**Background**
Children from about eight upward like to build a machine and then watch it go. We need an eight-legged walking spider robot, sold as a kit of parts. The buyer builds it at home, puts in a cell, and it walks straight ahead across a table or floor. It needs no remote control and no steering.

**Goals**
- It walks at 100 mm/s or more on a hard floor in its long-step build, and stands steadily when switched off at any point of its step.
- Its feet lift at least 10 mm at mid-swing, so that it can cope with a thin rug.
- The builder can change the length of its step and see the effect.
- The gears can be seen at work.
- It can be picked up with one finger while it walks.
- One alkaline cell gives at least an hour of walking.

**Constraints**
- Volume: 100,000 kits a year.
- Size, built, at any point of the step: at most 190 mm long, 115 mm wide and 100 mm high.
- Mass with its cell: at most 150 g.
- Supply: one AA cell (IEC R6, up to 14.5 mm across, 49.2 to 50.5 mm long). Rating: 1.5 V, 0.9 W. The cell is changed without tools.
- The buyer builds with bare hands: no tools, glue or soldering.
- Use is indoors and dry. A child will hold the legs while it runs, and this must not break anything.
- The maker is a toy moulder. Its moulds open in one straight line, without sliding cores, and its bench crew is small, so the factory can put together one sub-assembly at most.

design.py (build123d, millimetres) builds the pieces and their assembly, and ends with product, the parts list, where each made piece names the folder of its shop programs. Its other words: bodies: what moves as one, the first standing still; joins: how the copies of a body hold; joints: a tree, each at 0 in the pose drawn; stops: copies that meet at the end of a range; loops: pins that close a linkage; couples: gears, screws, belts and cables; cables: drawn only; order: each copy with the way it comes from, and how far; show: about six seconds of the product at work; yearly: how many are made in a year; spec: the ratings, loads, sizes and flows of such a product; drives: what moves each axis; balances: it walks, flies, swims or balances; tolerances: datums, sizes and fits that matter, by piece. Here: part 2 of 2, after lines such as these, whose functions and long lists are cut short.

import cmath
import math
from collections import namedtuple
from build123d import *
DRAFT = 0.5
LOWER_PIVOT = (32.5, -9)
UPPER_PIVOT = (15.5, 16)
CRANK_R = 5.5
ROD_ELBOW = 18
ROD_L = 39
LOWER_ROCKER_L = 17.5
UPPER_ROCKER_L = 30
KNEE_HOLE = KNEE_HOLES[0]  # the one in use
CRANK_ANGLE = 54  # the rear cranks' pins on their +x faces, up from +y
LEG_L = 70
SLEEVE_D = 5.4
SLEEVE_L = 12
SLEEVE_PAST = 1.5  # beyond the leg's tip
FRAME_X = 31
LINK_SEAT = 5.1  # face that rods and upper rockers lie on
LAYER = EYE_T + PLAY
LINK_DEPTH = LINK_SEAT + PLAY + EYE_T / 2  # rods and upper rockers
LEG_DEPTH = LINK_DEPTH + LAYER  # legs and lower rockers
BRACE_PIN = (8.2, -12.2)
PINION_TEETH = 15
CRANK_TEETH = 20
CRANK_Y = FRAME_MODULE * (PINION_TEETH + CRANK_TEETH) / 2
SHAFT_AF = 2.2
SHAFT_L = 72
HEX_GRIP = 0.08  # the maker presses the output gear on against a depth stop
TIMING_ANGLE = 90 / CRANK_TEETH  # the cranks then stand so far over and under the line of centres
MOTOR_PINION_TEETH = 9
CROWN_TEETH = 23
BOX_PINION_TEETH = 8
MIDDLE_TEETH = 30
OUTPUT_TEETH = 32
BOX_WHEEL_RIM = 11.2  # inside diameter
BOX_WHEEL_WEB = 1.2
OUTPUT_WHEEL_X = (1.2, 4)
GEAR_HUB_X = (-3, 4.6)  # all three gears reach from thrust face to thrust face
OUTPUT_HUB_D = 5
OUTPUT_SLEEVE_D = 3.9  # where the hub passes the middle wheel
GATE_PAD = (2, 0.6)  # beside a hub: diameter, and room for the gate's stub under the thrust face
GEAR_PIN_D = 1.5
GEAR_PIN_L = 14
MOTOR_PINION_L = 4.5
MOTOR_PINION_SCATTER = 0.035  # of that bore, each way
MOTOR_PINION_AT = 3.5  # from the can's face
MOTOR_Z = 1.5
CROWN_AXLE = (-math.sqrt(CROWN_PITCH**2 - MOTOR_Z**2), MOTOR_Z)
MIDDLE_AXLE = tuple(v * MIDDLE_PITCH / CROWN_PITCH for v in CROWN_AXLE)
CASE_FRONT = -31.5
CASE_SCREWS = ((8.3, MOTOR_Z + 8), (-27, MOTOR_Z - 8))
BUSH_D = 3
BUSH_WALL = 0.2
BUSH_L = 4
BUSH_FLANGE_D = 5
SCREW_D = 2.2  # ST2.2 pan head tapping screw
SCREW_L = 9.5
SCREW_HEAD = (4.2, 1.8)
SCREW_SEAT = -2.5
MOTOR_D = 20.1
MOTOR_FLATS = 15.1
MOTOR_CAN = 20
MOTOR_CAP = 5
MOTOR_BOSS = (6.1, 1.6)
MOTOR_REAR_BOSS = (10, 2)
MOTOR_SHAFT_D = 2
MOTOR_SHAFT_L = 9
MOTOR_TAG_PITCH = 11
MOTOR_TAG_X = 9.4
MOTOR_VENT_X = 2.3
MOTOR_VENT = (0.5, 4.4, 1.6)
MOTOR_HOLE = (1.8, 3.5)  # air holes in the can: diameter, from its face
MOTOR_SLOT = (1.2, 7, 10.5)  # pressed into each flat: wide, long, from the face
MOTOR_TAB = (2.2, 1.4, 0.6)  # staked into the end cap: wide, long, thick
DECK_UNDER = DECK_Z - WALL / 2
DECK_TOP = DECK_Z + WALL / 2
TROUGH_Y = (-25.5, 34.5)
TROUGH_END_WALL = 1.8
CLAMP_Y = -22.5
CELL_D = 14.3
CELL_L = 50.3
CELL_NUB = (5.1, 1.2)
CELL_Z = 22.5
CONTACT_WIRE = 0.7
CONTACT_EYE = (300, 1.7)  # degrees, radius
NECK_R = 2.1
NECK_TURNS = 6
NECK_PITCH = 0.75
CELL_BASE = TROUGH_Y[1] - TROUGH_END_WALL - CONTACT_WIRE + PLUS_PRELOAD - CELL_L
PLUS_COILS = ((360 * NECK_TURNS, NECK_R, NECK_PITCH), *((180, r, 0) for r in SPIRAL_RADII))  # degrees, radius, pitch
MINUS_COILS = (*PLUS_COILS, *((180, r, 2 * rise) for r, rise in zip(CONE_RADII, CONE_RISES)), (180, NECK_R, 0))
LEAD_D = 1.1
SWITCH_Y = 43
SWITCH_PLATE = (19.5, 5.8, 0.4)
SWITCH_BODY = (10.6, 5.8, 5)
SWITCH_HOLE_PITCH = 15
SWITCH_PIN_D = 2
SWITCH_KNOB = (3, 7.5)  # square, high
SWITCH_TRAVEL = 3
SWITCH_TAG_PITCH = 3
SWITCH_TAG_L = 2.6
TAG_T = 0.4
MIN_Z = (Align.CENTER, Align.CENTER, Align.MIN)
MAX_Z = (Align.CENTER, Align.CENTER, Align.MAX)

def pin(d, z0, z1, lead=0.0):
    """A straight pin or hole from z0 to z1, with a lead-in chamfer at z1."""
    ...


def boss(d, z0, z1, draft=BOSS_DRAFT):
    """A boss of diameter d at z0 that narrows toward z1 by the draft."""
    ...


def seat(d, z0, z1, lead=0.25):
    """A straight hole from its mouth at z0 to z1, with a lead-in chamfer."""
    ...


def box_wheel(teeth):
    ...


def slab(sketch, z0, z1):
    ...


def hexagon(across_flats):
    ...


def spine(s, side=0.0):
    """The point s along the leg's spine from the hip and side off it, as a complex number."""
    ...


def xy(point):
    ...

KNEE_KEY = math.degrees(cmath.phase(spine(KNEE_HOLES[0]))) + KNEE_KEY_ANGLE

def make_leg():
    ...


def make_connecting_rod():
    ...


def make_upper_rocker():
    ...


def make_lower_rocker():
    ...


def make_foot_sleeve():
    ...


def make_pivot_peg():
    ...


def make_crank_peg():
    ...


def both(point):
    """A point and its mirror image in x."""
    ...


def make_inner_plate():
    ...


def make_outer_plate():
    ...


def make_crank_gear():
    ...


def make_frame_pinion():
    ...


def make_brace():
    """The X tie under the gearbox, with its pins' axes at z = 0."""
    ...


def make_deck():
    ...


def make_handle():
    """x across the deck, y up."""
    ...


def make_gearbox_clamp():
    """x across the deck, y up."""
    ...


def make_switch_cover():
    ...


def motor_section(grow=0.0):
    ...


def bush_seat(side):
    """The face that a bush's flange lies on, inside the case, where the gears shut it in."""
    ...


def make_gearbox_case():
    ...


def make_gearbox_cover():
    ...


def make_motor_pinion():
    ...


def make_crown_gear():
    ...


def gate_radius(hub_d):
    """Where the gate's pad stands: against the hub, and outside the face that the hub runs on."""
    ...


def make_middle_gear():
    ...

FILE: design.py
def make_output_gear():
    """Its hub reaches both bushes, and so locates the cross shaft."""
    with BuildPart() as gear:
        add(slab(box_wheel(OUTPUT_TEETH), *OUTPUT_WHEEL_X))
        add(boss(BOX_WHEEL_RIM, OUTPUT_WHEEL_X[1], OUTPUT_WHEEL_X[0] + BOX_WHEEL_WEB), mode=Mode.SUBTRACT)
        add(pin(OUTPUT_HUB_D, OUTPUT_WHEEL_X[0], GEAR_HUB_X[1]))
        with Locations((0, gate_radius(OUTPUT_HUB_D))):
            add(pin(GATE_PAD[0], OUTPUT_WHEEL_X[0], GEAR_HUB_X[1] - GATE_PAD[1]))
        with BuildSketch(Plane.XY.offset(OUTPUT_WHEEL_X[0])):
            Circle(OUTPUT_SLEEVE_D / 2)
        extrude(amount=GEAR_HUB_X[0] - OUTPUT_WHEEL_X[0], taper=DRAFT)
        add(seat(SHAFT_AF - 0.2, GEAR_HUB_X[1], OUTPUT_WHEEL_X[0], lead=0.4), mode=Mode.SUBTRACT)
        add(slab(hexagon(SHAFT_AF - HEX_GRIP), OUTPUT_WHEEL_X[0], GEAR_HUB_X[1]), mode=Mode.SUBTRACT)
        add(slab(hexagon(SHAFT_AF), GEAR_HUB_X[0], OUTPUT_WHEEL_X[0]), mode=Mode.SUBTRACT)  # the thin sleeve isn't stretched
    return gear.part


def make_cross_shaft():
    with BuildPart() as shaft:
        extrude(hexagon(SHAFT_AF), SHAFT_L / 2, both=True)
    return shaft.part


# ---------------------------------------------------------------- contacts

NECK_START = CONTACT_WIRE / 2 - NECK_TURNS * NECK_PITCH


def contact(coils):
    """Spring wire: an eye for the lead, then the coils, along z from the trough's end wall at z = 0."""
    eye_angle, eye_r = CONTACT_EYE
    points = [(eye_r * math.sin(a), -NECK_R, NECK_START - eye_r + eye_r * math.cos(a)) for a in map(math.radians, range(-eye_angle, 0, 30))]
    end, z, turned = -1j * NECK_R, NECK_START, -90
    for angle, r, pitch in coils:
        centre, steps = end - cmath.rect(r, math.radians(turned)), round(angle / 30)
        points += [(*xy(centre + cmath.rect(r, math.radians(turned + angle * k / steps))), z + pitch * angle / 360 * k / steps) for k in range(steps)]
        turned, z = turned + angle, z + pitch * angle / 360
        end = centre + cmath.rect(r, math.radians(turned))
    curve = Edge.make_spline([*points, (*xy(end), z)])
    turns = len(points) // 8
    path = Wire([curve.trim(k / turns, (k + 1) / turns) for k in range(turns)])
    with BuildPart() as wire:
        with BuildSketch(Plane(curve @ 0, z_dir=curve % 0)):
            Circle(CONTACT_WIRE / 2)
        sweep(path=path)
    return wire.part


def make_minus_contact():
    return contact(MINUS_COILS)


def make_plus_contact():
    return contact(PLUS_COILS)


# ---------------------------------------------------------------- bought parts


def make_motor():
    tab_w, tab_l, tab_t = MOTOR_TAB
    with BuildPart() as can:
        add(slab(motor_section(), -MOTOR_CAN, 0))
        fillet(can.faces().sort_by(Axis.Z)[-1].edges(), 0.9)
        add(pin(MOTOR_BOSS[0], 0, MOTOR_BOSS[1]))
        for side in (-1, 1):
            with Locations((0, side * (MOTOR_D / 2 - tab_t), -MOTOR_CAN)):
                Box(tab_w, tab_t, tab_l, align=MAX_Z)
            with Locations((0, side * MOTOR_D / 2, -MOTOR_HOLE[1])):
                Cylinder(MOTOR_HOLE[0] / 2, 3, rotation=(90, 0, 0), mode=Mode.SUBTRACT)
            with Locations((side * MOTOR_FLATS / 2, 0, -MOTOR_SLOT[2])):
                Box(1, *MOTOR_SLOT[:2], align=MAX_Z, mode=Mode.SUBTRACT)
        Hole(MOTOR_SHAFT_D / 2 + 0.02)
    return can.part


def make_motor_end_cap():
    back = -MOTOR_CAN - MOTOR_CAP
    with BuildPart() as cap:
        add(slab(motor_section(), back, -MOTOR_CAN))
        fillet(cap.faces().sort_by(Axis.Z)[0].edges(), 0.6)
        add(pin(MOTOR_REAR_BOSS[0], back, back - MOTOR_REAR_BOSS[1]))
        fillet(cap.faces().sort_by(Axis.Z)[0].edges(), 0.9)
        with Locations((MOTOR_VENT_X, 0, back - MOTOR_REAR_BOSS[1])):
            Box(*MOTOR_VENT, mode=Mode.SUBTRACT)
        with Locations((MOTOR_FLATS / 2, 0, back + 2.6)):  # brush holder between the tags
            Box(2.4, MOTOR_TAG_PITCH - 2.4, 4)
        with BuildSketch(Plane.XY.offset(back)):  # notches for the can's tabs
            for angle in (0, 180):
                Polygon((0, MOTOR_D / 2 - 2.6), (2.4, MOTOR_D / 2 + 0.1), (-2.4, MOTOR_D / 2 + 0.1), rotation=angle, align=None)
        extrude(amount=MOTOR_CAP - 1.2, mode=Mode.SUBTRACT)
        with Locations(*[(0, side * (MOTOR_D / 2 - MOTOR_TAB[2]), -MOTOR_CAN) for side in (-1, 1)]):
            Box(MOTOR_TAB[0], MOTOR_TAB[2], MOTOR_TAB[1], align=MAX_Z, mode=Mode.SUBTRACT)
        Hole(MOTOR_SHAFT_D / 2 + 0.02)
    return cap.part


def make_motor_tag():
    with BuildPart() as tag:
        with BuildSketch():
            with Locations(((MOTOR_FLATS / 2 + MOTOR_TAG_X + 1) / 2, 0)):
                Rectangle(MOTOR_TAG_X + 1 - MOTOR_FLATS / 2, 2)
            with Locations((MOTOR_TAG_X, 0)):
                Circle(0.5, mode=Mode.SUBTRACT)
        extrude(amount=0.3)
    return tag.part


def make_motor_shaft():
    with BuildPart() as shaft:
        add(pin(MOTOR_SHAFT_D, -MOTOR_CAN - MOTOR_CAP - MOTOR_REAR_BOSS[1] - 1, MOTOR_SHAFT_L))
        chamfer(shaft.edges().filter_by(GeomType.CIRCLE), 0.2)
    return shaft.part


def make_switch():
    with BuildPart() as switch:
        with BuildSketch():
            RectangleRounded(SWITCH_PLATE[0], SWITCH_PLATE[1], 2)
            with Locations(*both((SWITCH_HOLE_PITCH / 2, 0))):
                Circle(SWITCH_PIN_D / 2 + 0.1, mode=Mode.SUBTRACT)
        extrude(amount=-SWITCH_PLATE[2])
        Box(*SWITCH_BODY, align=MAX_Z)
        Box(SWITCH_KNOB[0] + SWITCH_TRAVEL, SWITCH_KNOB[0] + 0.1, 2, align=MAX_Z, mode=Mode.SUBTRACT)
        with Locations(*[(k * SWITCH_TAG_PITCH, 0, -SWITCH_BODY[2]) for k in (-1, 0, 1)]):
            Box(TAG_T, 1.6, SWITCH_TAG_L, align=MAX_Z)
    return switch.part


def make_switch_knob():
    size, height = SWITCH_KNOB
    with BuildPart() as knob:
        with Locations((0, 0, -1.95)):
            Box(size, size, height + 1.95, align=MIN_Z)
        with Locations(*[Location((x, 0, height), (0, 45, 0)) for x in (-0.75, 0, 0.75)]):
            Box(0.4, size, 0.4, mode=Mode.SUBTRACT)
    return knob.part


def make_cell():
    with BuildPart() as cell:
        Cylinder(CELL_D / 2, CELL_L - CELL_NUB[1], align=MIN_Z)
        chamfer(cell.edges().filter_by(GeomType.CIRCLE), 0.4)
        Cylinder(CELL_NUB[0] / 2, CELL_L, align=MIN_Z)
    return cell.part


def make_gear_pin():
    with BuildPart() as dowel:
        Cylinder(GEAR_PIN_D / 2, GEAR_PIN_L, align=MIN_Z)
        chamfer(dowel.edges().filter_by(GeomType.CIRCLE), 0.15)
    return dowel.part


def make_shaft_bush():
    with BuildPart() as bush:
        Cylinder(BUSH_FLANGE_D / 2, BUSH_WALL, align=MIN_Z)
        Cylinder(BUSH_D / 2, BUSH_L, align=MAX_Z)
        Hole(BUSH_D / 2 - BUSH_WALL)
    return bush.part


def make_case_screw():
    with BuildPart() as screw:
        Cylinder(SCREW_HEAD[0] / 2, SCREW_HEAD[1], align=MIN_Z)
        fillet(screw.edges().group_by(Axis.Z)[-1], 0.9)
        add(pin(SCREW_D, 0, 1.8 - SCREW_L))
        with Locations((0, 0, -SCREW_L)):
            Cone(0.2, SCREW_D / 2, 1.8, align=MIN_Z)
        with Locations((0, 0, SCREW_HEAD[1])):
            for angle in (0, 90):
                Box(2.2, 0.5, 2, rotation=(0, 0, angle), mode=Mode.SUBTRACT)
    return screw.part


# ---------------------------------------------------------------- where everything stands

Leg = namedtuple("Leg", "n name frame face end crank pin elbow knee hip heading")


def meet(p, r, q, s):
    """The upper point that lies r from p and s from q."""
    d = abs(q - p)
    a = (r * r - s * s + d * d) / (2 * d)
    return p + (q - p) / d * complex(a, math.sqrt(r * r - a * a))


def linkage(angle):
    """Crank pin, elbow, knee, hip and the leg's heading, as (outward + up j), with the pin at angle up from outward."""
    crank_pin = CRANK_Y + cmath.rect(CRANK_R, math.radians(angle))
    elbow = meet(crank_pin, ROD_ELBOW, complex(*LOWER_PIVOT), LOWER_ROCKER_L)
    knee = crank_pin + (elbow - crank_pin) * ROD_L / ROD_ELBOW
    hip = meet(complex(*UPPER_PIVOT), UPPER_ROCKER_L, knee, abs(spine(KNEE_HOLE)))
    return crank_pin, elbow, knee, hip, (knee - hip) / spine(KNEE_HOLE)


def degrees(vector):
    return math.degrees(cmath.phase(vector))


def meshing(angle, teeth, toward, mate_teeth):
    """The angle of the gear that meshes with one at angle and lies toward that direction from it."""
    return toward + 180 - (angle - toward) * teeth / mate_teeth + 180 / mate_teeth


CRANK_ANGLES = {1: CRANK_ANGLE, -1: CRANK_ANGLE - 2 * TIMING_ANGLE}  # the odd pinion sets the front cranks half a tooth back
SHAFT_ANGLE = -90 - (CRANK_ANGLE - TIMING_ANGLE) * CRANK_TEETH / PINION_TEETH  # the pinions' dots point down when the cranks are at their pointers
MIDDLE_ANGLE = meshing(SHAFT_ANGLE, OUTPUT_TEETH, degrees(complex(*MIDDLE_AXLE)), BOX_PINION_TEETH)
CROWN_ANGLE = meshing(MIDDLE_ANGLE, MIDDLE_TEETH, degrees(complex(*MIDDLE_AXLE)), BOX_PINION_TEETH)
MOTOR_ANGLE = (CROWN_ANGLE + 180 / CROWN_TEETH - 180) * CROWN_TEETH / MOTOR_PINION_TEETH

SIDES = {1: "left", -1: "right"}
ENDS = {1: "rear", -1: "front"}
CRANKS = [(frame, end) for frame in SIDES for end in ENDS]
CRANK_NAMES = [f"{SIDES[frame]} {ENDS[end]} crank" for frame, end in CRANKS]
LEGS = []
for crank, (frame, end) in enumerate(CRANKS):
    for face in (frame, -frame):
        pin_angle = CRANK_ANGLES[end] + (0 if face > 0 else 180)
        name = f"{SIDES[frame]} {ENDS[end]} {'outer' if face == frame else 'inner'}"
        LEGS.append(Leg(len(LEGS) + 1, name, frame, face, end, crank, *linkage(pin_angle if end > 0 else 180 - pin_angle)))


def sleeve_axis(leg):
    """The lower end of a foot sleeve, and the way up along it."""
    low, high = (leg.hip + leg.heading * spine(LEG_L + SLEEVE_PAST - s) for s in (0, SLEEVE_L))
    return low, (high - low) / abs(high - low)


SHAFT_Z = -min(low.imag - SLEEVE_D / 2 * abs(up.real) for low, up in map(sleeve_axis, LEGS))  # four feet stand on the floor


def at(x, y, z):
    """A point whose height counts from the cross shaft."""
    return [x, y, SHAFT_Z + z]


def leg_point(leg, point, depth):
    return at(leg.frame * FRAME_X + leg.face * depth, leg.end * point.real, point.imag)


def leg_way(leg, vector):
    return [0, leg.end * vector.real, vector.imag]


def link_place(leg, start, toward, depth):
    return Plane(leg_point(leg, start, depth), x_dir=leg_way(leg, toward - start), z_dir=(leg.face, 0, 0)).location


def leg_place(leg):
    return Plane(leg_point(leg, leg.hip, LEG_DEPTH), x_dir=leg_way(leg, leg.heading), z_dir=(leg.end, 0, 0)).location


def sleeve_place(leg):
    low, up = sleeve_axis(leg)
    return Plane(leg_point(leg, low, LEG_DEPTH), x_dir=(1, 0, 0), z_dir=leg_way(leg, up)).location


def peg_place(leg, point, depth, tab):
    return Plane(leg_point(leg, point, depth), x_dir=(leg.face, 0, 0), z_dir=leg_way(leg, cmath.rect(1, math.radians(tab)))).location


def across(x, y, z, angle=0.0, face=1):
    """A piece whose z lies along the robot's x, turned up from +y by angle."""
    return Plane(at(x, y, z), x_dir=(0, math.cos(math.radians(angle)), math.sin(math.radians(angle))), z_dir=(face, 0, 0)).location


def lengthwise(y, z, way=1):
    """A piece whose z lies along the robot's y (way 1) or against it, with its y up."""
    return Plane(at(0, y, z), x_dir=(-way, 0, 0), z_dir=(0, way, 0)).location


def plate_place(frame, face):
    return across(frame * FRAME_X, 0, 0, 0 if face > 0 else 180, face)


MOTOR_PLACE = lengthwise(CASE_FRONT, MOTOR_Z) * Rot(0, 0, 180)
TAG_DEPTH = MOTOR_CAN + MOTOR_CAP - 1.5
PIVOT_TABS = (75, 140, 160, 170, 10, 20, 20, 165)
CRANK_TABS = (170, 10, 10, 80, 10, 20, 170, 90)

if __name__ == "__main__":
    leg_part, rod, upper_rocker, lower_rocker, sleeve = make_leg(), make_connecting_rod(), make_upper_rocker(), make_lower_rocker(), make_foot_sleeve()
    pivot_peg, crank_peg, crank_gear, frame_pinion = make_pivot_peg(), make_crank_peg(), make_crank_gear(), make_frame_pinion()
    inner_plate, outer_plate, gear_pin, case_screw, motor_tag = make_inner_plate(), make_outer_plate(), make_gear_pin(), make_case_screw(), make_motor_tag()
    assembly = Compound(children=[
        Location(at(0, 0, 0)) * make_deck(),  # Deck-1
        lengthwise(0, 0) * make_handle(),  # Handle-1
        lengthwise(CLAMP_Y, 0) * make_gearbox_clamp(),  # Gearbox clamp-1
        Location(at(0, SWITCH_Y, DECK_UNDER)) * make_switch_cover(),  # Switch cover-1
        Location(at(0, 0, BRACE_PIN[1])) * make_brace(),  # Brace-1
        across(0, 0, 0) * make_gearbox_case(),  # Gearbox case-1
        across(0, 0, 0) * make_gearbox_cover(),  # Gearbox cover-1
        *[across(SCREW_SEAT, y, z, face=-1) * case_screw for y, z in CASE_SCREWS],  # Case screw
        *[across(-GEAR_PIN_L / 2, y, z) * gear_pin for y, z in (CROWN_AXLE, MIDDLE_AXLE)],  # Gear pin
        *[across(bush_seat(side), 0, 0, face=-side) * make_shaft_bush() for side in SIDES],  # Shaft bush
        MOTOR_PLACE * make_motor(),  # Motor-1
        MOTOR_PLACE * make_motor_end_cap(),  # Motor end cap-1
        *[MOTOR_PLACE * Pos(0, side * MOTOR_TAG_PITCH / 2, -TAG_DEPTH) * motor_tag for side in (-1, 1)],  # Motor tag
        MOTOR_PLACE * make_motor_shaft(),  # Motor shaft-1
        MOTOR_PLACE * Location((0, 0, MOTOR_PINION_AT), MOTOR_ANGLE) * make_motor_pinion(),  # Motor pinion-1
        across(0, *CROWN_AXLE, CROWN_ANGLE) * make_crown_gear(),  # Crown gear-1
        across(0, *MIDDLE_AXLE, MIDDLE_ANGLE) * make_middle_gear(),  # Middle gear-1
        across(0, 0, 0, SHAFT_ANGLE) * make_output_gear(),  # Output gear-1
        across(0, 0, 0, SHAFT_ANGLE) * make_cross_shaft(),  # Cross shaft-1
        Location(at(0, SWITCH_Y, DECK_TOP)) * make_switch(),  # Switch-1
        Location(at(-SWITCH_TRAVEL / 2, SWITCH_Y, DECK_TOP)) * make_switch_knob(),  # Switch knob-1
        lengthwise(TROUGH_Y[0] + TROUGH_END_WALL, CELL_Z) * make_minus_contact(),  # Minus contact-1
        lengthwise(TROUGH_Y[1] - TROUGH_END_WALL, CELL_Z, -1) * make_plus_contact(),  # Plus contact-1
        lengthwise(CELL_BASE, CELL_Z) * make_cell(),  # Cell-1
        *[plate_place(frame, -frame) * inner_plate for frame in SIDES],  # Inner plate
        *[plate_place(frame, frame) * outer_plate for frame in SIDES],  # Outer plate
        *[across(frame * FRAME_X, 0, 0, SHAFT_ANGLE, frame) * frame_pinion for frame in SIDES],  # Frame pinion
        *[across(frame * FRAME_X, end * CRANK_Y, 0, CRANK_ANGLES[end]) * crank_gear for frame, end in CRANKS],  # Crank gear
        *[link_place(leg, leg.pin, leg.knee, LINK_DEPTH) * rod for leg in LEGS],  # Connecting rod
        *[link_place(leg, complex(*UPPER_PIVOT), leg.hip, LINK_DEPTH) * upper_rocker for leg in LEGS],  # Upper rocker
        *[link_place(leg, complex(*LOWER_PIVOT), leg.elbow, LEG_DEPTH) * lower_rocker for leg in LEGS],  # Lower rocker
        *[leg_place(leg) * leg_part for leg in LEGS],  # Leg
        *[sleeve_place(leg) * sleeve for leg in LEGS],  # Foot sleeve
        *[peg_place(leg, leg.pin, LINK_SEAT, tab) * crank_peg for leg, tab in zip(LEGS, CRANK_TABS)],  # Crank peg
        *[peg_place(leg, complex(*LOWER_PIVOT), LINK_SEAT + LAYER, tab) * pivot_peg for leg, tab in zip(LEGS, PIVOT_TABS)],  # Pivot peg
    ])


# ---------------------------------------------------------------- the product

X, Y, Z = [1, 0, 0], [0, 1, 0], [0, 0, 1]
BLUE, SMOKE = "translucent #6470ee plastic", "translucent #bab4b2 plastic"
MOTOR = "small brushed DC motor 130, 1.5 V, unloaded 0.18 A and 11000 rpm"
SWITCH = "slide switch SS12F15 SPDT with mounting ears, 50 V 0.5 A"
DRIVE = CRANK_NAMES[0]
RATIO = CROWN_TEETH / MOTOR_PINION_TEETH * MIDDLE_TEETH * OUTPUT_TEETH / BOX_PINION_TEETH**2 * CRANK_TEETH / PINION_TEETH
EFFICIENCY = 0.65  # four greased plastic meshes
VOLTS = 1.5
MOTOR_RPM, IDLE_AMPS = 11000, 0.18
RATED_AMPS = 0.6
MOTOR_OHMS, SUPPLY_OHMS = 0.75, 0.4  # the winding; cell, contacts, leads and switch
MOTOR_K = (VOLTS - IDLE_AMPS * MOTOR_OHMS) / (MOTOR_RPM * math.tau / 60)  # N m an ampere
STALL_AMPS = VOLTS / (MOTOR_OHMS + SUPPLY_OHMS)
RATED_SPEED = math.degrees((VOLTS - RATED_AMPS * (MOTOR_OHMS + SUPPLY_OHMS)) / MOTOR_K) / RATIO


def crank_torque(amps):
    return round(MOTOR_K * (amps - IDLE_AMPS) * RATIO * EFFICIENCY, 3)


def made(name, material, finish, **more):
    return {name: {"folder": name.lower().replace(" ", "_"), "material": material, "finish": finish, **more}}


def way(axis, sign):
    return [sign * v for v in axis]


def hinge(name, on, moves, point, axis=X, **more):
    return {"name": name, "type": "hinge", "on": on, "moves": moves, "at": point, "axis": axis, **more}


def link_ways(crank_pin, elbow, knee, hip, heading):
    """The leg's heading against the rod, and those of the lower and upper rocker."""
    return heading / (knee - crank_pin), elbow - complex(*LOWER_PIVOT), hip - complex(*UPPER_PIVOT)


def swings(leg):
    """How far knee, lower pivot and upper pivot rock from where they stand, in one turn of the crank."""
    turn = [link_ways(*linkage(angle)) for angle in range(360)]
    now = link_ways(leg.pin, leg.elbow, leg.knee, leg.hip, leg.heading)
    angles = [[leg.end * degrees(ways[k] / now[k]) for ways in turn] for k in range(3)]
    return [[math.floor(min(each)), math.ceil(max(each))] for each in angles]


def leg_joints(leg):
    knee, lower, upper = swings(leg)
    return [
        hinge(f"{leg.name} crank pin", CRANK_NAMES[leg.crank], f"{leg.name} rod", leg_point(leg, leg.pin, LINK_DEPTH)),
        hinge(f"{leg.name} knee", f"{leg.name} rod", f"{leg.name} leg", leg_point(leg, leg.knee, LEG_DEPTH), range=knee),
        hinge(f"{leg.name} lower pivot", "body", f"{leg.name} lower rocker", leg_point(leg, complex(*LOWER_PIVOT), LEG_DEPTH), range=lower),
        hinge(f"{leg.name} upper pivot", "body", f"{leg.name} upper rocker", leg_point(leg, complex(*UPPER_PIVOT), LINK_DEPTH), range=upper),
    ]


def twist(copy, leg, point, angle, side):
    """A bayonet: the link goes on along x where lugs and keyhole line up, angle away from its place, and is turned home."""
    return {"put": [copy], "turn": {"at": leg_point(leg, point, LINK_DEPTH), "axis": way(X, leg.end), "angle": round(angle, 1)}, "from": way(X, side * leg.face), "travel": 10}


def leg_group(leg):
    rod_angle, leg_angle = degrees(leg.knee - leg.pin), degrees(leg.heading)
    return {"group": f"{leg.name} linkage", "steps": [
        {"put": [f"Leg-{leg.n}"]},
        {"put": [f"Foot sleeve-{leg.n}"], "from": leg_way(leg, -sleeve_axis(leg)[1]), "travel": SLEEVE_L + 2},
        twist(f"Connecting rod-{leg.n}", leg, leg.knee, leg_angle + KNEE_KEY + 180 - rod_angle, -1),
        twist(f"Lower rocker-{leg.n}", leg, leg.elbow, rod_angle - degrees(leg.elbow - complex(*LOWER_PIVOT)), 1),
        twist(f"Upper rocker-{leg.n}", leg, leg.hip, leg_angle - degrees(leg.hip - complex(*UPPER_PIVOT)), -1),
    ]}


def frame_group(k, frame):
    legs = [leg for leg in LEGS if leg.frame == frame]
    out = {"from": way(X, frame), "travel": 15}
    return {"group": f"{SIDES[frame]} frame", "steps": [
        {"put": [f"Inner plate-{k}"]},
        {"put": [f"Frame pinion-{k}"], **out},
        {"put": [f"Crank gear-{2 * k - 1}", f"Crank gear-{2 * k}"], **out},
        {"put": [f"Outer plate-{k}"], **out},
        *[step for leg in legs for step in (
            leg_group(leg),
            twist(f"@{leg.name} linkage", leg, complex(*UPPER_PIVOT), 90 - degrees(leg.hip - complex(*UPPER_PIVOT)), 1),
            {"put": [f"Crank peg-{leg.n}", f"Pivot peg-{leg.n}"], "from": way(X, leg.face), "travel": 12},
        )],
    ]}


def lead(finish, *points):
    """A lead on the body through (x, y, z, direction)."""
    return {"d": LEAD_D, "finish": finish, "through": [["body", at(*p[:3]), list(p[3])] for p in points]}


TAG_Y = CASE_FRONT - TAG_DEPTH + 0.3
SWITCH_TAG_Z = DECK_TOP - SWITCH_BODY[2] - SWITCH_TAG_L + 0.8
EYE_REACH = TROUGH_END_WALL + NECK_START - 2 * CONTACT_EYE[1]  # the eyes' far ends, from the trough's outer faces

product = {
    "name": "Eight-legged spider robot kit",
    "yearly": 100000,
    "pieces": {
        **made("Deck", "ABS", BLUE),
        **made("Handle", "ABS", BLUE),
        **made("Gearbox clamp", "ABS", BLUE),
        **made("Switch cover", "ABS", BLUE),
        **made("Brace", "ABS", BLUE),
        **made("Inner plate", "ABS", BLUE),
        **made("Outer plate", "ABS", BLUE),
        **made("Frame pinion", "ABS", BLUE),
        **made("Crank gear", "ABS", BLUE),
        **made("Crank peg", "ABS", BLUE),
        **made("Pivot peg", "ABS", BLUE),
        **made("Leg", "ABS", SMOKE),
        **made("Connecting rod", "ABS", SMOKE),
        **made("Upper rocker", "ABS", SMOKE),
        **made("Lower rocker", "ABS", SMOKE),
        **made("Foot sleeve", "rubber NR", "#e23048 rubber"),
        **made("Gearbox case", "ABS", "clear"),
        **made("Gearbox cover", "ABS", "clear"),
        **made("Motor pinion", "acetal (POM)", "white plastic"),
        **made("Crown gear", "acetal (POM)", "#7fd338 plastic"),
        **made("Middle gear", "acetal (POM)", "white plastic"),
        **made("Output gear", "acetal (POM)", "white plastic"),
        **made("Cross shaft", "mild steel S235", "nickel"),
        **made("Minus contact", "spring steel", "nickel", flexible=True),
        **made("Plus contact", "spring steel", "nickel", flexible=True),
        "Gear pin": {"bought": f"ISO2338 {GEAR_PIN_D}x{GEAR_PIN_L}"},
        "Shaft bush": {"bought": f"nickel-plated brass tubular eyelet {BUSH_D} x {BUSH_WALL} x {BUSH_L}", "material": "brass", "finish": "nickel", "grams": 0.08},
        "Case screw": {"bought": f"TAPPING {SCREW_D}x{SCREW_L}"},
        "Motor": {"bought": MOTOR, "material": "steel", "finish": "zinc steel", "grams": 14.8},
        "Motor end cap": {"bought": MOTOR, "material": "PA6", "finish": "#f4efdf plastic", "grams": 1.5},
        "Motor tag": {"bought": MOTOR, "material": "brass", "finish": "tin", "grams": 0.013},
        "Motor shaft": {"bought": MOTOR, "material": "steel", "finish": "steel", "grams": 0.9},
        "Switch": {"bought": SWITCH, "material": "steel", "finish": "blackened steel", "grams": 0.9},
        "Switch knob": {"bought": SWITCH, "material": "pom", "finish": "#ee3a50 plastic", "grams": 0.1},
        "Cell": {"bought": "CELL AA", "finish": "#3f62d8 paint", "grams": 23},
    },
    "bodies": {
        "body": ["Deck-1"],
        "switch knob": ["Switch knob-1"],
        "rotor": ["Motor shaft-1", "Motor pinion-1"],
        "crown gear": ["Crown gear-1"],
        "middle gear": ["Middle gear-1"],
        "cross shaft": ["Cross shaft-1", "Output gear-1", "Frame pinion-1", "Frame pinion-2"],
        **{name: [f"Crank gear-{k + 1}", *[f"Crank peg-{leg.n}" for leg in LEGS if leg.crank == k]] for k, name in enumerate(CRANK_NAMES)},
        **{f"{leg.name} rod": [f"Connecting rod-{leg.n}"] for leg in LEGS},
        **{f"{leg.name} lower rocker": [f"Lower rocker-{leg.n}"] for leg in LEGS},
        **{f"{leg.name} upper rocker": [f"Upper rocker-{leg.n}"] for leg in LEGS},
        **{f"{leg.name} leg": [f"Leg-{leg.n}", f"Foot sleeve-{leg.n}"] for leg in LEGS},
    },
    "joins": [
        ["Handle-1", "Deck-1", "snap"],
        ["Gearbox clamp-1", "Deck-1", "snap"],
        ["Switch cover-1", "Deck-1", "press"],
        ["Minus contact-1", "Deck-1", "clamp"],  # the ribs of its notch stand a little closer than its neck
        ["Plus contact-1", "Deck-1", "clamp"],
        ["Cell-1", "Deck-1", "rests"],  # it lies in the cradles and is also squeezed between the two contacts
        # Round push fits grip by the ribs in their seats. The frame pinions are keyed by the shaft's hexagon and shut in by the plates.
        ["Shaft bush-1", "Gearbox case-1", "press"],
        ["Shaft bush-2", "Gearbox cover-1", "press"],
        ["Motor pinion-1", "Motor shaft-1", "press"],
        ["Output gear-1", "Cross shaft-1", "press"],
        *[[f"Inner plate-{k}", other, "press"] for k in (1, 2) for other in (f"Outer plate-{k}", "Deck-1", "Brace-1")],
        *[[f"Crank peg-{leg.n}", f"Crank gear-{leg.crank + 1}", "press"] for leg in LEGS],
        *[[f"Pivot peg-{leg.n}", f"{'Outer' if leg.face == leg.frame else 'Inner'} plate-{leg.crank // 2 + 1}", "press"] for leg in LEGS],
        *[[f"Foot sleeve-{leg.n}", f"Leg-{leg.n}", "press"] for leg in LEGS],  # the rubber is stretched over the tip
    ],
    "joints": [
        *[hinge(name, "body", name, at(frame * FRAME_X, end * CRANK_Y, 0)) for name, (frame, end) in zip(CRANK_NAMES, CRANKS)],
        hinge("cross shaft", "body", "cross shaft", at(0, 0, 0)),
        hinge("middle gear", "body", "middle gear", at(0, *MIDDLE_AXLE)),
        hinge("crown gear", "body", "crown gear", at(0, *CROWN_AXLE)),
        hinge("rotor", "body", "rotor", at(0, CASE_FRONT, MOTOR_Z), Y),
        {"name": "switch", "type": "slide", "on": "body", "moves": "switch knob", "at": at(0, SWITCH_Y, DECK_TOP), "axis": X, "range": [0, SWITCH_TRAVEL]},
        *[joint for leg in LEGS for joint in leg_joints(leg)],
    ],
    "stops": [{"joint": "switch", "at": end, "between": ["Switch knob-1", "Switch-1"]} for end in (0, SWITCH_TRAVEL)],

    "loops": [loop for leg in LEGS for loop in (
        {"between": [f"{leg.name} rod", f"{leg.name} lower rocker"], "at": leg_point(leg, leg.elbow, LEG_DEPTH), "axis": X},
        {"between": [f"{leg.name} upper rocker", f"{leg.name} leg"], "at": leg_point(leg, leg.hip, LEG_DEPTH), "axis": X},
    )],
    "couples": [
        {"follows": "cross shaft", "drive": DRIVE, "ratio": -CRANK_TEETH / PINION_TEETH, "between": ["Frame pinion-1", "Crank gear-1"]},
        *[{"follows": CRANK_NAMES[k], "drive": "cross shaft", "ratio": -PINION_TEETH / CRANK_TEETH, "between": [f"Crank gear-{k + 1}", f"Frame pinion-{k // 2 + 1}"]} for k in (1, 2, 3)],
        {"follows": "middle gear", "drive": "cross shaft", "ratio": -OUTPUT_TEETH / BOX_PINION_TEETH, "between": ["Middle gear-1", "Output gear-1"]},
        {"follows": "crown gear", "drive": "middle gear", "ratio": -MIDDLE_TEETH / BOX_PINION_TEETH, "between": ["Crown gear-1", "Middle gear-1"]},
        {"follows": "rotor", "drive": "crown gear", "ratio": CROWN_TEETH / MOTOR_PINION_TEETH, "between": ["Motor pinion-1", "Crown gear-1"]},
    ],
    # The motor turns all four cranks through the gears; the torques are those of the four together
    "drives": [{"joint": DRIVE, "by": ["Motor-1", "Motor shaft-1"], "rated": crank_torque(RATED_AMPS), "peak": crank_torque(STALL_AMPS), "speed": round(RATED_SPEED), "brake": False}],
    "balances": True,  # it walks on two sets of four feet in turn, and also stands without power
    # One rail: the AA cell gives 1.5 V; the motor takes 0.18 A unloaded, 0.4 to 0.65 A walking, and 1.3 A at the start or with the legs held.
    # There is no board, fuse, brake or sensor: the resistance of cell, contacts and winding limits the current.
    # The switch is rated to break 25 W and here breaks 2 W at most; 1.5 V keeps up no arc, and 1.3 A warms its contacts with 0.05 W.
    # Plus contact - short red lead - switch (the only stop) - long red lead - motor - white lead - minus contact.
    "cables": [
        lead("#e8384c plastic", (0, TROUGH_Y[1] - EYE_REACH, CELL_Z - NECK_R, (-1, 0, -0.1)), (-9.5, 40.3, 18.5, (-1, -0.15, -0.4)), (-14.7, 37.5, 12.8, (0, -0.45, -1)), (-8.5, 33.5, 7.5, (1, -0.15, -0.1)),
             (-1.3, 38.5, SWITCH_TAG_Z, (0.3, 1, 0)), (-TAG_T / 2, SWITCH_Y, SWITCH_TAG_Z, (0.2, 1, 0))),
        lead("#e8384c plastic", (MOTOR_TAG_X, TAG_Y, MOTOR_Z + MOTOR_TAG_PITCH / 2, (0, 1, 0)), (10.2, -41, 5.8, (0, 1, 0)), (10.3, -35, 5.8, (0.1, 1, 0)), (12, -27, 2.5, (0.05, 1, -0.7)), (12.2, -18, -4.5, (0.05, 1, -0.7)),
             (14, -9.5, -8.8, (0.4, 1, -0.15)), (17, 0, -9, (0, 1, 0)), (10, 12, -8.5, (-1, 0.45, 0.1)), (-3, 15.5, -6, (-1, 0.35, 0.25)), (-10, 24, -1, (0, 1, 0.4)), (-4, 31.5, 3.5, (1, 0.5, 0.5)), (1.3, 38.5, SWITCH_TAG_Z, (0.2, 1, 0.15)),
             (SWITCH_TAG_PITCH - TAG_T / 2, SWITCH_Y, SWITCH_TAG_Z, (0.5, 1, 0))),
        lead("#f3e6e4 plastic", (MOTOR_TAG_X, TAG_Y, MOTOR_Z - MOTOR_TAG_PITCH / 2, (0, 1, 0)), (10.2, -41, -2.8, (0, 1, 0)), (10.5, -36, -2.8, (0.15, 1, 0.1)), (14, -31.5, 3, (0.35, 0.1, 1)), (15.5, -32.3, 13.6, (-0.05, -0.05, 1)),
             (9.5, -32.3, 19.2, (-1, 0, 0.2)), (0, TROUGH_Y[0] + EYE_REACH, CELL_Z - NECK_R, (-1, 0.1, 0.15))),
    ],
    "order": [
        {"put": ["Deck-1"]},
        {"group": "gearbox", "steps": [
            {"put": ["Gearbox case-1"]},
            {"put": ["Shaft bush-1"], "from": way(X, -1), "travel": 12},
            {"put": ["Gear pin-1", "Gear pin-2"], "from": way(X, -1), "travel": 10},
            {"group": "output", "steps": [{"put": ["Cross shaft-1"]}, {"put": ["Output gear-1"], "from": way(X, -1), "travel": 45}]},
            {"put": ["@output"], "from": way(X, -1), "travel": 45},
            {"put": ["Crown gear-1"], "from": way(X, -1), "travel": 15},
            {"put": ["Middle gear-1"], "from": way(X, -1), "travel": 15},
            {"group": "motor", "steps": [{"put": ["Motor-1", "Motor end cap-1", "Motor tag-1", "Motor tag-2", "Motor shaft-1"]}, {"put": ["Motor pinion-1"], "from": Y, "travel": 8}]},
            {"put": ["@motor"], "from": way(X, -1), "travel": 20},
            {"group": "cover", "steps": [{"put": ["Gearbox cover-1"]}, {"put": ["Shaft bush-2"], "from": X, "travel": 12}]},
            {"put": ["@cover"], "from": way(X, -1), "travel": 45},
            {"put": ["Case screw-1", "Case screw-2"], "from": way(X, -1), "travel": 20},
        ]},
        {"put": ["@gearbox"], "from": way(Z, -1), "travel": 10},
        {"put": ["Gearbox clamp-1"], "from": way(Z, -1), "travel": 30},
        {"put": ["Switch-1", "Switch knob-1"], "from": way(Z, -1), "travel": 15},
        {"put": ["Switch cover-1"], "from": way(Z, -1), "travel": 12},
        {"put": ["Minus contact-1", "Plus contact-1"], "from": Z, "travel": 12},
        {"put": ["Handle-1"], "from": Z, "travel": 20},
        frame_group(1, 1),
        {"put": ["@left frame"], "from": X, "travel": 30},
        {"put": ["Brace-1"], "from": way(X, -1), "travel": 10},
        frame_group(2, -1),
        {"put": ["@right frame"], "from": way(X, -1), "travel": 30},
        {"put": ["Cell-1"], "path": [[0, 0, 13], [0, 60, 0]]},
    ],
    "show": [
        {"move": {"switch": SWITCH_TRAVEL}, "seconds": 0.5},
        {"move": {DRIVE: -1080}, "seconds": 5, "steady": True},
        {"move": {"switch": 0}, "seconds": 0.5},
    ],
    "tolerances": {"Motor pinion": {"features": [{"at": [0, 0, MOTOR_PINION_L / 2], "size": [-MOTOR_PINION_SCATTER, MOTOR_PINION_SCATTER]}]}},
    "spec": {"volts": VOLTS, "watts": round(VOLTS * RATED_AMPS, 1), "grams": 110, "size": [None, 105, None]},
}
